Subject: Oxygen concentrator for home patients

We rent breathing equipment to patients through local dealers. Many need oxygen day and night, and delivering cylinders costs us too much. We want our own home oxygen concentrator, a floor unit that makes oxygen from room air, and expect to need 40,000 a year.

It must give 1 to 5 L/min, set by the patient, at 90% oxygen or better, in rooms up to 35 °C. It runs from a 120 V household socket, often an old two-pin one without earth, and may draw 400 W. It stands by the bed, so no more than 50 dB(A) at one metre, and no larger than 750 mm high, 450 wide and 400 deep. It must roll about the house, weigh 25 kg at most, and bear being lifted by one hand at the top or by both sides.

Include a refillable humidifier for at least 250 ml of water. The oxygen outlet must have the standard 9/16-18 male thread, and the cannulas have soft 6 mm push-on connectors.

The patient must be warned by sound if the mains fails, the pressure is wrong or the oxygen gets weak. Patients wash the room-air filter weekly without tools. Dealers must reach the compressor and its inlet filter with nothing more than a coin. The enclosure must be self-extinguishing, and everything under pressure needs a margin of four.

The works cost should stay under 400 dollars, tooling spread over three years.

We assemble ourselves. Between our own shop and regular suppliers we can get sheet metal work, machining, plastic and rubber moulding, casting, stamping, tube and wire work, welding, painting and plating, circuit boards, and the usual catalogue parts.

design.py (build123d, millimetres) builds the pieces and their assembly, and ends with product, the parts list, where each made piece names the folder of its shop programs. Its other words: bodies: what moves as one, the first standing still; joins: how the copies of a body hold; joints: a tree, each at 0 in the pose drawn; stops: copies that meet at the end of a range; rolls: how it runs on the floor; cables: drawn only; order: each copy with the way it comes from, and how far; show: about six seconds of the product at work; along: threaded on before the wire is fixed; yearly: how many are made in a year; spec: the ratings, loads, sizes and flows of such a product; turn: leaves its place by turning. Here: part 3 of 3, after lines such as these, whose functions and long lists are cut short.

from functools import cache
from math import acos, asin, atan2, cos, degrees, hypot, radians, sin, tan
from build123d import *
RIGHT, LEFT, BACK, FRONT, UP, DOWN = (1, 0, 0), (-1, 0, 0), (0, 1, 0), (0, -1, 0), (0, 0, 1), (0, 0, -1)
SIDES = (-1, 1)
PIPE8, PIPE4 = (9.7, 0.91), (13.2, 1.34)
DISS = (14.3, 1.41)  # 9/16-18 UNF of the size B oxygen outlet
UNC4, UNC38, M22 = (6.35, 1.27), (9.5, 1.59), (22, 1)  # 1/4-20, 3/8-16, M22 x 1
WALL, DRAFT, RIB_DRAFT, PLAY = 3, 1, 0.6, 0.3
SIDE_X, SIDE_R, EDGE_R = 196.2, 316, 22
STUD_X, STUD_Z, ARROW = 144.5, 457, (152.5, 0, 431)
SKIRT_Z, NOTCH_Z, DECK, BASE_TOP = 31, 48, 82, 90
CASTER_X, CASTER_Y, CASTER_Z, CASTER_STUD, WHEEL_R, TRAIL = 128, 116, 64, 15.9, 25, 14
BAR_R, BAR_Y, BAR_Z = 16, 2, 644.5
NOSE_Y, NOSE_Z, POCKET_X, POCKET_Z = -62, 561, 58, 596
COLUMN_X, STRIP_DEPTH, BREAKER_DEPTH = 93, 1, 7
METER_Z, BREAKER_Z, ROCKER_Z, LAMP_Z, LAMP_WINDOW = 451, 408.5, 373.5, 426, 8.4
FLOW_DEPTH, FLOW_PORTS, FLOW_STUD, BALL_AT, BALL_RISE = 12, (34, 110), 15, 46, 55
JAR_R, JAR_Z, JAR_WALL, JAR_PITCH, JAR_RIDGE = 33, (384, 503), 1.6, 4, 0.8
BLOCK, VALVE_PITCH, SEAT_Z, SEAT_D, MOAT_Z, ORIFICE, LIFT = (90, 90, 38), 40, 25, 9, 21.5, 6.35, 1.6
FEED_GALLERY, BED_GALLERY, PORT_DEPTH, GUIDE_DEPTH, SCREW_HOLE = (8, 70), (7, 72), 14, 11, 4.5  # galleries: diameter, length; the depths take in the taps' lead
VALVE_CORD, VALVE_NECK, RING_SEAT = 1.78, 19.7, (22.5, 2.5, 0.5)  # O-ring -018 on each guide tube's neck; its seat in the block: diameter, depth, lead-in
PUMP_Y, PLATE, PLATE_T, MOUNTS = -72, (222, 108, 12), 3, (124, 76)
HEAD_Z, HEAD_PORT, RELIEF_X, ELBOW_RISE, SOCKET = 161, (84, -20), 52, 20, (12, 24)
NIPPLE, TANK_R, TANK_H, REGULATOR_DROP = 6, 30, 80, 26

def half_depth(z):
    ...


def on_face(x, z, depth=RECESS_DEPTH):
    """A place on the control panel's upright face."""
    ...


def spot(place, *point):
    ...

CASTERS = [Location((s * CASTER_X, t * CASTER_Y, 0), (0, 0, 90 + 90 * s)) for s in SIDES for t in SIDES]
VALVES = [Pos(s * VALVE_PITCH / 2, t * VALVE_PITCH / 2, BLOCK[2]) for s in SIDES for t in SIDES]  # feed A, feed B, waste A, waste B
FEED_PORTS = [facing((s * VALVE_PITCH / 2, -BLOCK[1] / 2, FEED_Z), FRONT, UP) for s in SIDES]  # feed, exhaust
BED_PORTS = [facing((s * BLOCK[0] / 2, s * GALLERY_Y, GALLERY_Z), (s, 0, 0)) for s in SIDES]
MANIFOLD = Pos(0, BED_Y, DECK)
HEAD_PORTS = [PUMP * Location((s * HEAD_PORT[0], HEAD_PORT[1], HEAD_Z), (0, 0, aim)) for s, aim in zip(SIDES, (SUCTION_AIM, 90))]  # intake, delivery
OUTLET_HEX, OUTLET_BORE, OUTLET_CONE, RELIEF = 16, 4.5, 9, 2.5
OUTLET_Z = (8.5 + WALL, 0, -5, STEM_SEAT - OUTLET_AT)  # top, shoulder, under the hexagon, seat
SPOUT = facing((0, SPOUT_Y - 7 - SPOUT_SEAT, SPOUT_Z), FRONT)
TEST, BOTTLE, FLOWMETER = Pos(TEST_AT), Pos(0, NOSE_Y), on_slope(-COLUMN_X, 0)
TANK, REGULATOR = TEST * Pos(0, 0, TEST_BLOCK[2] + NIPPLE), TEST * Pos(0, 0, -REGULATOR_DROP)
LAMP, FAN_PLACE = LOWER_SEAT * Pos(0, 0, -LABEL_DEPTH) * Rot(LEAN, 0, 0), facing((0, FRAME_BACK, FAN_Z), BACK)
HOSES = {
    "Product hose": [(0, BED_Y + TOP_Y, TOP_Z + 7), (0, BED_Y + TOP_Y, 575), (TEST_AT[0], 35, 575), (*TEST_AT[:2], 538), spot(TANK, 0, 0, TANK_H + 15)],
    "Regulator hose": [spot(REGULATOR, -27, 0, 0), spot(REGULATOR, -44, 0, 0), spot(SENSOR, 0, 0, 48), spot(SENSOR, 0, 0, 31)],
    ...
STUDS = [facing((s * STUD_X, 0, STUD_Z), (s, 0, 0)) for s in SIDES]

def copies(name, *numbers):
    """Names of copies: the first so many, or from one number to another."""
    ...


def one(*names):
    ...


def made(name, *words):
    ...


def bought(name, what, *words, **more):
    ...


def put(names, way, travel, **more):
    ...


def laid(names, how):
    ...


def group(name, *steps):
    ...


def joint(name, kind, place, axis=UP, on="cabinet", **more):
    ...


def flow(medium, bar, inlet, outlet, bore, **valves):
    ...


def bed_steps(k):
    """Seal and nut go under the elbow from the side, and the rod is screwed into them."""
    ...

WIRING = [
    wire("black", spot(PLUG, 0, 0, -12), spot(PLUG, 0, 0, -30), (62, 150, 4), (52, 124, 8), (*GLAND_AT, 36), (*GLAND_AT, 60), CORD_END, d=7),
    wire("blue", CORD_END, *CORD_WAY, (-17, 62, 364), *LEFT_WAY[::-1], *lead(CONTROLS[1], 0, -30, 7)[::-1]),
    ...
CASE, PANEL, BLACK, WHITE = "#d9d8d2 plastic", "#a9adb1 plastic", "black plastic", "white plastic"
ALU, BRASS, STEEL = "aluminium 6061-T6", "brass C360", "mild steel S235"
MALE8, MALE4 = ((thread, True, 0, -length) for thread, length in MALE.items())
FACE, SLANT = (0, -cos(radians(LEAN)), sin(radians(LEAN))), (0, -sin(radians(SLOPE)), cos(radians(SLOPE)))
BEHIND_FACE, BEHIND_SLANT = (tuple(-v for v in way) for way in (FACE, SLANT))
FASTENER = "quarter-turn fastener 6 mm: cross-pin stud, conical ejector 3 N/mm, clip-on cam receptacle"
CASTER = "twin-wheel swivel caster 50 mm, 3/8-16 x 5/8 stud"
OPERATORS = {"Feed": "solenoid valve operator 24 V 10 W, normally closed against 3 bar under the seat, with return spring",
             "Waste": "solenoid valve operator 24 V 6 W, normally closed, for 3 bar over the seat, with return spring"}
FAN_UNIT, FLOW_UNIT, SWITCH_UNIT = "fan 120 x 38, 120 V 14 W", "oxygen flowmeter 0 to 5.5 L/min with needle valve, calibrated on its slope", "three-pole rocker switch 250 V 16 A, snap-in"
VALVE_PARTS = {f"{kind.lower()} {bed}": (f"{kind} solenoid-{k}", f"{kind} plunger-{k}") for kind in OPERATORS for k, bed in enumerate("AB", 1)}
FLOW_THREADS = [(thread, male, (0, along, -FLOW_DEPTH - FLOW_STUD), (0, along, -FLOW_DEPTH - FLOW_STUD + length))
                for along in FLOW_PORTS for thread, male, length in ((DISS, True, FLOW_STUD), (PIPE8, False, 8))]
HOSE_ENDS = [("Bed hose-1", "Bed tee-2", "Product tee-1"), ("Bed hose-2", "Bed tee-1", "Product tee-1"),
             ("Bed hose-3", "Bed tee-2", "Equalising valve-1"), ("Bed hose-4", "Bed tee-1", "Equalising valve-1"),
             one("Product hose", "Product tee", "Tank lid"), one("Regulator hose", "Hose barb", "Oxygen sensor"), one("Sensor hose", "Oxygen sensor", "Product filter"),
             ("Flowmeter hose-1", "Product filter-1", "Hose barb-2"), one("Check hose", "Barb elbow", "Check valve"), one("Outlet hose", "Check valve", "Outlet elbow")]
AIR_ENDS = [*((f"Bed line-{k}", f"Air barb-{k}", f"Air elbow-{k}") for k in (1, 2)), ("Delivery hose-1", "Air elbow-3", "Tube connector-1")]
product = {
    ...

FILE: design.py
    "pieces": {name: words for entry in [
        made("Base", "ABS V0", PANEL), made("Control panel", "ABS V0", PANEL), made("Frame", "ABS V0", BLACK),
        *(made(name, "ABS V0", CASE) for name in ("Side panel", "Front panel", "Back panel")),
        made("Intake filter", "foam", "dark grey foam"),  # self-extinguishing grade, UL 94 HF-1
        made("Filter disc", "felt", "white felt"),
        *(made(name, ALU, "aluminium") for name in ("Bed tube", "Bottom cap", "Top cap", "Valve block", "Test block")),
        made("Piston", "aluminium A380", "aluminium"), made("Baffle", "aluminium 5052-H32", "aluminium"), made("Heat exchanger", "aluminium 3003-H14", "aluminium"),
        made("Tie rod", "stainless steel 304", "stainless steel"),  # cold-worked bar, certified yield at least 550 MPa
        made("Bed spring", "spring steel", "steel"), made("Mount spring", "spring steel", "steel"),
        made("Compressor plate", "PA6-GF30", BLACK), made("Spring cup", "PA6", BLACK), made("Bumper", "rubber NR", "black rubber"),
        made("Resonator tube", "PVC", WHITE), made("Resonator cap", "PVC", WHITE), made("Tank", "ABS", WHITE), made("Tank lid", "ABS", WHITE),
        made("Outlet", BRASS, "chrome", (DISS, True, OUTLET_Z[3], OUTLET_Z[2] - RELIEF)), made("Wing nut", "PP", WHITE, (DISS, False, 19, 10)),
        *(made(name, "PP", WHITE) for name in ("Stem", "Humidifier lid", "Spout")),
        made("Jar", "PP", "clear"), made("Jar seal", "silicone", WHITE), made("Dip tube", "silicone", WHITE),
        made("Board", "FR4", "green plastic"), made("Upper label", "PC", PANEL), made("Lower label", "PC", PANEL), made("Nameplate", "PC", CASE),
        {"Screw": {"bought": "TAPPING 4.2x16"}, "Long screw": {"bought": "TAPPING 4.2x50"}, "Block screw": {"bought": "TAPPING 4.2x38"}, "Small screw": {"bought": "TAPPING 3.5x13"}},
        {"Caster washer": {"bought": "ISO7089 M10"}},
        bought("Rod seal", "bonded seal 1/4, 7 x 13.2 x 1.2, stainless ring with an NBR lip", "stainless steel 304", "stainless steel"),
        bought("O-ring", "O-ring -145, 65 x 2.62, NBR", "rubber NBR", "black rubber"),
        bought("Valve O-ring", "O-ring -018, 18.77 x 1.78, NBR", "rubber NBR", "black rubber"),
        bought("Quarter-turn stud", FASTENER, STEEL, "blackened steel"), bought("Stud receptacle", FASTENER, "spring steel", "zinc steel", flexible=True),
        bought("Stud ejector", FASTENER, "spring steel", "steel"),
        bought("Stud washer", "split retaining ring 6 x 12 x 0.8, a clip for a quarter-turn stud", "PA6", WHITE, flexible=True),  # it hugs the shank lightly; the ejector draws the stud through it
        bought("Caster stem", CASTER, STEEL, "zinc steel", (UNC38, True, CASTER_Z + CASTER_STUD, CASTER_Z)),
        bought("Caster hood", CASTER, "zinc", "dark grey paint"), bought("Caster wheel", CASTER, "PA6", BLACK, grams=40),
        bought("Caster nut", "prevailing-torque lock nut 3/8-16", STEEL, "zinc steel", (UNC38, False, 0, 8.3)),
        bought("Rod nut", "cap nut 1/4-20, stainless, with locking patch", "stainless steel 304", "stainless steel", (UNC4, False, 0, 9)),
        bought("Zeolite", "zeolite 13X molecular sieve beads, porous fill", "zeolite", "#cdbf9f plastic", grams=880),
        bought("Bed tee", "barbed tee R1/8 x 5", BRASS, "brass", MALE8), bought("Barb elbow", "barbed elbow R1/8 x 5", BRASS, "brass", MALE8),
        bought("Hose barb", "hose barb R1/8 x 5", BRASS, "brass", MALE8),
        bought("Tube elbow", "compression elbow R1/4 x 3/8 tube", BRASS, "brass", MALE4), bought("Tube connector", "compression union 3/8 tube x 3/8 barb", BRASS, "brass"),
        bought("Air elbow", "barbed elbow R1/4 x 3/8", BRASS, "brass", MALE4), bought("Air barb", "hose barb R1/4 x 3/8", BRASS, "brass", MALE4),
        *(bought(name, "braided silicone hose 9.5 x 15, 8 bar, 180 C", "silicone", WHITE, flexible=True) for name in ("Bed line", "Delivery hose")),
        bought("Hose clamp", "open ear clamp 15 x 7 x 0.6, stainless", "stainless steel 304", "stainless steel", flexible=True),
        bought("Coil clip", "P-clip for 3/8 tube", "stainless steel 304", "stainless steel", flexible=True),
        bought("Inlet filter", "pleated felt air cartridge 40 x 36, pushed on a 1/2 inch nipple", "felt", "white felt"),
        bought("Oxygen sensor", "ultrasonic oxygen sensor 12 V 50 mA, 0 to 2.5 V for 0 to 100 %, 5 mm barbs", "PC", BLACK, grams=25),
        bought("Suction elbow", "barbed elbow R1/4 x 1/2", BRASS, "brass", MALE4), bought("Relief valve", "relief valve R1/4, 3 bar", BRASS, "brass", MALE4),
        bought("Muffler", "exhaust muffler on an elbow, R1/4", "PP", BLACK, MALE4), bought("Test plug", "pipe plug R1/8", BRASS, "brass", (PIPE8, True, 0, -6)),
        bought("Nipple", "hexagon nipple R1/8", BRASS, "brass", (PIPE8, True, 0, -6), (PIPE8, True, NIPPLE, NIPPLE + 6)),
        bought("Tank insert", "sealing threaded insert Rp1/8 for moulding in", BRASS, "brass", (PIPE8, False, 0, 10)),
        bought("Outlet elbow", "barbed block elbow G1/8 x 5", BRASS, "brass", (PIPE8, False, 0, 9.5)), bought("Outlet seal", "sealing ring DIN 7603 A 10 x 13.5 x 1", "copper", "copper"),
        *(bought(f"{kind} solenoid", what, STEEL, "dark grey paint", (M22, True, -RING_SEAT[1], -8), grams=170) for kind, what in OPERATORS.items()),
        *(bought(f"{kind} plunger", what, "stainless steel 430", "stainless steel") for kind, what in OPERATORS.items()),
        bought("Equalising valve", "solenoid valve 24 V 3 W, two-way, 2.4 mm seat, normally closed against 3 bar from either side, 5 mm barbs", "PBT-GF30", BLACK, grams=120),
        bought("Compressor", "oil-free twin rocking-piston compressor 120 V 300 W, 75 L/min", "aluminium A380", "aluminium",
               *(((6, 1), False, (s * MOUNTS[0] / 2, t * MOUNTS[1] / 2, 0), (s * MOUNTS[0] / 2, t * MOUNTS[1] / 2, 14)) for s in SIDES for t in SIDES),
               *((PIPE4, False, (x, HEAD_PORT[1], HEAD_Z), (x, HEAD_PORT[1], HEAD_Z - PORT_DEPTH)) for x in (-HEAD_PORT[0], RELIEF_X, HEAD_PORT[0])), grams=7000),
        bought("Mount bolt", "shoulder bolt M6, 8 x 32, wide head, with locking patch", STEEL, "zinc steel", ((6, 1), True, 0, 11)),
        bought("Fan", FAN_UNIT, "aluminium A380", "black paint", grams=400), bought("Fan rotor", FAN_UNIT, "PBT-GF30", BLACK, grams=120),
        bought("Fan guard", "finger guard for a 120 fan", "PA6 V0", BLACK),
        *(bought(name, "releasable cable tie 4.8 mm", "PA6", WHITE, flexible=True) for name in ("Bed tie", "Resonator tie")),
        *(bought(name, "cable tie 2.5 mm", "PA6", WHITE, flexible=True) for name in ("Hose tie", "Suction tie")),
        *(bought(name, "soft polyurethane oxygen hose 5 x 8, 6 bar", "TPU", "#4fae72 plastic", flexible=True) for name in ("Bed hose", *HOSES)),
        bought("Suction hose", "moulded silicone elbow hose 12.5 x 17", "silicone", WHITE, flexible=True),
        bought("Product tee", "double check valve with a 0.9 mm bleed past each seat, 5 mm barbs", "acetal (POM)", WHITE),
        bought("Product filter", "inline bacterial filter, 5 mm barbs", "PP", WHITE), bought("Check valve", "check valve, 5 mm barbs", "PP", WHITE),
        bought("Low pressure switch", "pressure switch 0.2 bar, normally closed", BRASS, "brass", (PIPE8, True, 0, -6), grams=45),
        bought("High pressure switch", "pressure switch 2.6 bar, normally open", BRASS, "brass", (PIPE8, True, 0, -6), grams=45),
        bought("Regulator", "oxygen pressure regulator Rp1/8, set to 0.35 bar", "zinc", BLACK, (PIPE8, False, 20, 12), (PIPE8, False, (-20, 0, 0), (-12, 0, 0)), grams=110),
        bought("Flowmeter", FLOW_UNIT, "PC V0", "clear", ((5, 0.5), False, (0, FLOW_PORTS[0], 5), (0, FLOW_PORTS[0], 0.5)), *FLOW_THREADS),
        bought("Flow knob", FLOW_UNIT, "ABS", BLACK, ((5, 0.5), True, 7, -0.5)), bought("Flow ball", FLOW_UNIT, "glass", BLACK),
        bought("Flowmeter nut", "panel nut 9/16-18", BRASS, "brass", (DISS, False, 0, 4)),
        bought("Pop-off valve", "push-in pop-off relief valve 0.2 bar", "TPE", WHITE), bought("Diffuser", "porous bubble diffuser", "HDPE", WHITE),
        bought("Hour meter", "hour meter 100 to 270 V, snap-in", "PC V0", BLACK, grams=25), bought("Switch", SWITCH_UNIT, "PA6 V0", BLACK), bought("Rocker", SWITCH_UNIT, "PA6 V0", WHITE),
        bought("Breaker", "thermal circuit breaker 8 A (resettable fuse)", "bakelite", BLACK, (UNC38, True, 4, -WALL)),
        bought("Breaker nut", "plastic panel nut 3/8", "PA6 V0", BLACK, (UNC38, False, 0, 2.5)),
        bought("Lamp", "panel LED 6 mm with resistor, amber, 5 V 10 mA", "PC", "#ffb020 plastic"),  # lit under 85 % of oxygen; it flashes with each alarm
        bought("Power module", "power supply module 120 V to 24 V 20 W, for soldering to a board", "PBT-GF30 V0", BLACK, grams=60),
        bought("Terminal block", "terminal block, four poles of several tabs, 250 V 15 A", "PA6 V0", BLACK),
        bought("Battery holder", "battery holder 9 V", "PP", BLACK),
        bought("Battery", "alkaline battery 9 V", STEEL, "black paint", grams=46),
        bought("Buzzer", "buzzer 6 to 14 V, 25 mA", "ABS", BLACK), bought("Capacitor", "motor run capacitor 15 uF 250 V", "PP V0", BLACK),
        bought("Temperature switch", "thermal cut-out 74 C, 250 V 10 A", "bakelite", BLACK),
        bought("Plug", "unpolarised mains plug NEMA 1-15P, 120 V, two narrow blades, moulded on its cord", "PVC", BLACK),
        bought("Cord gland", "cable gland M16 with cord clamp", "PA6", BLACK, ((16, 1.5), True, 0, -10)), bought("Gland nut", "lock nut M16 x 1.5", "PA6", BLACK, ((16, 1.5), False, 0, 5)),
    ] for name, words in entry.items()},
    "bodies": {"cabinet": one("Base"), "switch": one("Rocker"), "knob": one("Flow knob"), "ball": one("Flow ball"), "fan": one("Fan rotor"), "jar": one("Jar"),
               **{f"stud {k}": [f"{name}-{k}" for name in ("Quarter-turn stud", "Stud ejector", "Stud washer")] for k in (1, 2)}, **{name: [plunger] for name, (_, plunger) in VALVE_PARTS.items()},
               **{f"{name} {k}": [f"Caster {part}-{k}"] for name, part in (("swivel", "hood"), ("wheel", "wheel")) for k in range(1, 5)}},
    "joins": [
        *([clip, "Frame-1", "clamp"] for clip in copies("Stud receptacle", 2)), *([f"Stud washer-{k}", f"Quarter-turn stud-{k}", "clamp"] for k in (1, 2)),
        [*one("Intake filter", "Back panel"), "press"], ["Inlet filter-1", "Resonator cap-2", "press"],
        *([f"Bed tie-{k}", held, "tie"] for k in range(1, 5) for held in (f"Bed tube-{(k + 1) // 2}", "Frame-1")),
        *(["Resonator tie-1", held, "tie"] for held in one("Resonator tube", "Frame")),
        *(["Heat exchanger-1", end, "crimp"] for end in one("Tube elbow", "Tube connector")), [*one("Coil clip", "Heat exchanger"), "clamp"],
        *([hose, end, "press"] for hose, *both in AIR_ENDS for end in both), *([f"Hose clamp-{2 * k + i}", hose[0], "clamp"] for k, hose in enumerate(AIR_ENDS) for i in (1, 2)),
        *([bumper, "Compressor plate-1", "snap"] for bumper in copies("Bumper", 4)),
        *([f"Mount spring-{k}", seat, "rests"] for k in range(1, 5) for seat in (f"Spring cup-{k}", "Compressor plate-1")),
        *([f"Piston-{k}", seat, "rests"] for k, seat in enumerate(copies("Baffle", 2) + copies("Filter disc", 3, 4), 1)),
        *(["Resonator tube-1", end, "glue"] for end in copies("Resonator cap", 2)),  # solvent cement
        [*one("Tank", "Tank lid"), "weld"], *([name, "Humidifier lid-1", "weld"] for name in one("Stem", "Spout")),  # ultrasonic welds
        *(["Suction hose-1", end, "press"] for end in one("Suction elbow", "Resonator cap")), *([tie, "Suction hose-1", "tie"] for tie in copies("Suction tie", 2)),
        *([hose, end, "press"] for hose, *both in HOSE_ENDS for end in both), *([f"Hose tie-{2 * k + i}", hose[0], "tie"] for k, hose in enumerate(HOSE_ENDS) for i in (1, 2)),
        *([*one(a, b), "press"] for a, b in (("Dip tube", "Stem"), ("Diffuser", "Dip tube"))),
        *([name, "Control panel-1", "snap"] for name in one("Hour meter", "Switch", "Lamp")), [*one("Pop-off valve", "Humidifier lid"), "snap"], [*one("Battery", "Battery holder"), "snap"],
        [*one("Power module", "Board"), "solder"], [*one("Tank", "Tank insert"), "overmould"],
        *([*one(a, b), "glue"] for a, b in (("Upper label", "Control panel"), ("Lower label", "Control panel"), ("Nameplate", "Front panel"))),
    ],
    "joints": [
        joint("switch", "hinge", on_face(-COLUMN_X, ROCKER_Z) * Pos(0, 0, -STRIP_DEPTH - 1), RIGHT, range=[0, 20], holds_by=one("Rocker", "Switch")),
        joint("knob", "screw", FLOWMETER * Pos(0, FLOW_PORTS[0]), pitch=0.5, range=[-720, 720], holds_by=one("Flow knob", "Flowmeter")),
        joint("ball", "slide", FLOWMETER * Pos(0, BALL_AT, -4), BACK, range=[0, BALL_RISE], holds_by="load"),
        joint("fan", "hinge", FAN_PLACE),
        *(joint(f"stud {k}", "hinge", place, range=[0, 90], holds_by=[f"Quarter-turn stud-{k}", f"Stud receptacle-{k}"]) for k, place in enumerate(STUDS, 1)),
        joint("jar", "screw", BOTTLE * Pos(0, 0, JAR_Z[1]), pitch=JAR_PITCH, range=[-720, 0], comes_out=True, holds_by=one("Jar", "Jar seal")),
        *(joint(name, "slide", MANIFOLD * place, range=[0, LIFT]) for name, place in zip(VALVE_PARTS, VALVES)),
        *(joint(f"swivel {k}", "hinge", place) for k, place in enumerate(CASTERS, 1)),
        *(joint(f"wheel {k}", "hinge", Pos(spot(place, TRAIL, 0, WHEEL_R)), BACK, f"swivel {k}") for k, place in enumerate(CASTERS, 1)),
    ],
    "stops": [
        *({"joint": name, "at": at, "between": [plunger, other]} for name, (solenoid, plunger) in VALVE_PARTS.items() for at, other in ((0, "Valve block-1"), (LIFT, solenoid))),
        *({"joint": f"stud {k}", "at": 0, "between": [f"Quarter-turn stud-{k}", f"Stud receptacle-{k}"]} for k in (1, 2)),
        *({"joint": "switch", "at": at, "between": one("Rocker", "Switch")} for at in (0, 20)),
        *({"joint": "knob", "at": at, "between": one("Flow knob", "Flowmeter")} for at in (-720, 720)),
        *({"joint": "ball", "at": at, "between": one("Flow ball", "Flowmeter")} for at in (0, BALL_RISE)),
    ],
    "rolls": {"along": RIGHT, "wheels": [[f"wheel {k}", f"Caster wheel-{k}"] for k in range(1, 5)]},
    "cables": WIRING,
    "spec": {
        "size": [400, 342, 661], "volts": 120, "watts": 350, "mates": [["Outlet-1", "9/16-18"]],
        "loads": [*({"in": name, "bar": 3} for name in (*copies("Bed tube", 2), *one("Tank", "Valve block", "Heat exchanger"))), {"in": "Jar-1", "bar": 0.2},
                  {"on": "Control panel-1", "newtons": 245, "way": UP, "at": (0, BAR_Y, BAR_Z - BAR_R)}],
        "flows": [*(flow("air", 2.2, spot(MANIFOLD * FEED_PORTS[k // 2], 0, 0, -10), spot(MANIFOLD * BED_PORTS[k % 2], 0, 0, -10), 4, open={name: LIFT}, shut={name: 0})
                    for k, name in enumerate(VALVE_PARTS)),
                  flow("air", 2.2, spot(HEAD_PORTS[1], 0, 0, -3), spot(MANIFOLD * FEED_PORTS[0], 0, 0, -10), 6),
                  flow("oxygen", 0.35, spot(REGULATOR, -22, 0, 0), spot(BOTTLE * SPOUT, 0, 0, 11), 2, open={"knob": 720}, shut={"knob": -720})],
    },
    "order": [
        {"put": one("Base")},
        *(put([f"Caster {part}-{k}" for part in ("stem", "hood", "wheel")], DOWN, 70) for k in range(1, 5)),
        put(copies("Caster washer", 4), UP, 30), put(copies("Caster nut", 4), UP, 30), put("Cord gland-1", DOWN, 50), put("Gland nut-1", UP, 20), put("Plug-1", BACK, 40),
        group("valves", {"put": one("Valve block")}, put("Muffler-1", FRONT, 20), put("Tube elbow-1", FRONT, 20), put("Air barb-1", LEFT, 30), put("Air barb-2", RIGHT, 30),
              *(step for k, (name, parts) in enumerate(VALVE_PARTS.items(), 1)
                for step in (group(name, {"put": list(parts)}, put(f"Valve O-ring-{k}", DOWN, 20)), put("@" + name, UP, 30)))),
        put("@valves", UP, 60), put(copies("Long screw", 2), UP, 110),
        group("frame", {"put": one("Frame")}, put(one("Fan", "Fan rotor"), BACK, 20), put("Fan guard-1", BACK, 20), put(copies("Long screw", 3, 4), BACK, 60),
              put(one("Terminal block", "Battery holder", "Buzzer", "Equalising valve"), BACK, 20), put(copies("Small screw", 8), BACK, 30), put("Battery-1", BACK, 30),
              put(one("Capacitor", "Temperature switch", "Oxygen sensor"), FRONT, 140), put(copies("Small screw", 9, 14), FRONT, 140), put(copies("Stud receptacle", 2), FRONT, 40),
              group("resonator", {"put": one("Resonator tube")}, put("Resonator cap-1", DOWN, 20), put("Resonator cap-2", UP, 20)),
              {"put": ["@resonator"], "path": [[0, 0, 24], [0, -140, 0]]}, laid(one("Resonator tie"), "tied"),
              group("test block", {"put": one("Test block")}, put("Nipple-1", UP, 20), put("Nipple-2", DOWN, 20),
                    put("Test plug-1", RIGHT, 20), put("Regulator-1", DOWN, 20), put("Hose barb-1", LEFT, 20), put(one("Low pressure switch", "High pressure switch"), FRONT, 20),
                    group("tank", {"put": one("Tank insert")}, put("Tank-1", UP, 20), put("Tank lid-1", UP, 20)), put("@tank", UP, 20)),
              put("@test block", FRONT, 140), put(copies("Block screw", 2), FRONT, 100)),
        put("@frame", UP, 130), put(copies("Screw", 4), UP, 30),
        bed_steps(1), put("@bed 1", LEFT, 150), bed_steps(2), put("@bed 2", RIGHT, 150), laid(copies("Bed tie", 4), "tied"), laid(["Hose clamp-1", "Hose clamp-3"], "opened"),
        group("coil", {"put": one("Heat exchanger")}, put("Tube connector-1", RIGHT, 20)), {"put": ["@coil"], "path": [[0, 0, 13], [0, -180, 0]]},
        laid(one("Coil clip"), "opened"), put("Small screw-19", FRONT, 140),
        group("compressor", {"put": one("Compressor plate")}, put(copies("Bumper", 4), DOWN, 30), put(copies("Mount spring", 4), UP, 20),
              put(copies("Spring cup", 4), UP, 20), put("Compressor-1", UP, 20), put(copies("Mount bolt", 4), DOWN, 50),
              put(["Suction elbow-1", "Air elbow-3"], UP, 20), put("Relief valve-1", UP, 20)),
        {"put": ["@compressor"], "path": [[0, 0, 17], [0, -170, 0]]}, put(copies("Screw", 5, 8), DOWN, 60),
        laid(one("Suction hose", "Delivery hose"), "threaded"), laid(copies("Suction tie", 2), "tied"), laid(copies("Hose clamp", 5, 6), "opened"),
        laid(["Bed hose-1", *copies("Bed hose", 3, 4)], "threaded"), put("Product tee-1", LEFT, 15), laid(["Bed hose-2"], "threaded"),
        laid(one("Product hose", "Regulator hose", "Sensor hose"), "threaded"), put("Product filter-1", UP, 30),
        group("panel", {"put": one("Control panel")}, put("Upper label-1", FRONT, 130), put("Lower label-1", FACE, 20),
              put(one("Flowmeter", "Flow knob", "Flow ball"), SLANT, 40), put(copies("Flowmeter nut", 2), BEHIND_SLANT, 20),
              put(["Hose barb-2", "Barb elbow-1"], BEHIND_SLANT, 20), put("Hour meter-1", FACE, 50), put(one("Switch", "Rocker"), FACE, 50), put("Lamp-1", FRONT, 30),
              put("Breaker-1", BEHIND_FACE, 20), put("Breaker nut-1", FACE, 20), put("Outlet elbow-1", BACK, 120), put("Outlet seal-1", DOWN, 20), put("Outlet-1", DOWN, 20),
              put("Check hose-1", RIGHT, 15), put("Check valve-1", RIGHT, 15), laid(one("Outlet hose"), "threaded"), laid(copies("Hose tie", 17, 20), "tied"),
              group("board", {"put": one("Board")}, put("Power module-1", BACK, 10)), put("@board", BACK, 20), put(copies("Small screw", 15, 18), BACK, 20)),
        put("@panel", FRONT, 180), put(copies("Screw", 9, 12), BACK, 110), laid(one("Flowmeter hose"), "threaded"), laid(copies("Hose tie", 16), "tied"),
        {"put": one("Inlet filter"), "path": [[0, 0, 18], [-12, -18, 0], [-14, -14, 0], [-80, 0, 0]]},
        {"put": one("Front panel"), "turn": {"at": (0, -half_depth(DECK), DECK), "axis": RIGHT, "angle": 2}, "path": [[0, 0, 10], [0, -80, 0]]}, put("Nameplate-1", FACE, 20),
        {"put": one("Back panel"), "path": [[0, 0, 10], [0, 160, 0]]}, put("Intake filter-1", BACK, 40),
        *({"put": [f"Side panel-{k}"], "turn": {"at": (s * SIDE_X, 0, DECK), "axis": (0, s, 0), "angle": 1}, "path": [[0, 0, 10], [s * 80, 0, 0]]} for k, s in enumerate(SIDES, 1)),
        *(put([f"Quarter-turn stud-{k}", f"Stud ejector-{k}"], (s, 0, 0), 50, turn={"at": (0, 0, STUD_Z), "axis": (s, 0, 0), "angle": 90}) for k, s in enumerate(SIDES, 1)),
        laid(copies("Stud washer", 2), "opened"),
        group("humidifier", {"put": one("Stem")}, put("Wing nut-1", DOWN, 50), put("Humidifier lid-1", DOWN, 40),
              put("Pop-off valve-1", UP, 10), put("Spout-1", FRONT, 10), put("Dip tube-1", DOWN, 30), put("Diffuser-1", DOWN, 20),
              put("Jar seal-1", DOWN, 120), put("Jar-1", DOWN, 120, lead=JAR_PITCH, at=(0, NOSE_Y, 0))),
        {"put": ["@humidifier"], "path": [[0, 0, -10], [0, -110, 0]]},
    ],

    "show": [
        {"move": {"roll": 120}, "seconds": 1},
        {"move": {"switch": 20}, "seconds": 0.4}, {"light": True, "seconds": 0.4},
        {"move": {"feed A": LIFT, "waste B": LIFT, "fan": 360}, "seconds": 0.6, "steady": True},
        {"move": {"knob": 720, "ball": BALL_RISE * 5 / 5.5, "fan": 1440}, "seconds": 1.8, "steady": True},
        {"move": {"feed A": 0, "waste B": 0, "feed B": LIFT, "waste A": LIFT, "fan": 1800}, "seconds": 0.6, "steady": True},
        {"move": {"knob": 0, "ball": BALL_RISE * 2 / 5.5, "fan": 2520}, "seconds": 1.2, "steady": True},
    ],
}
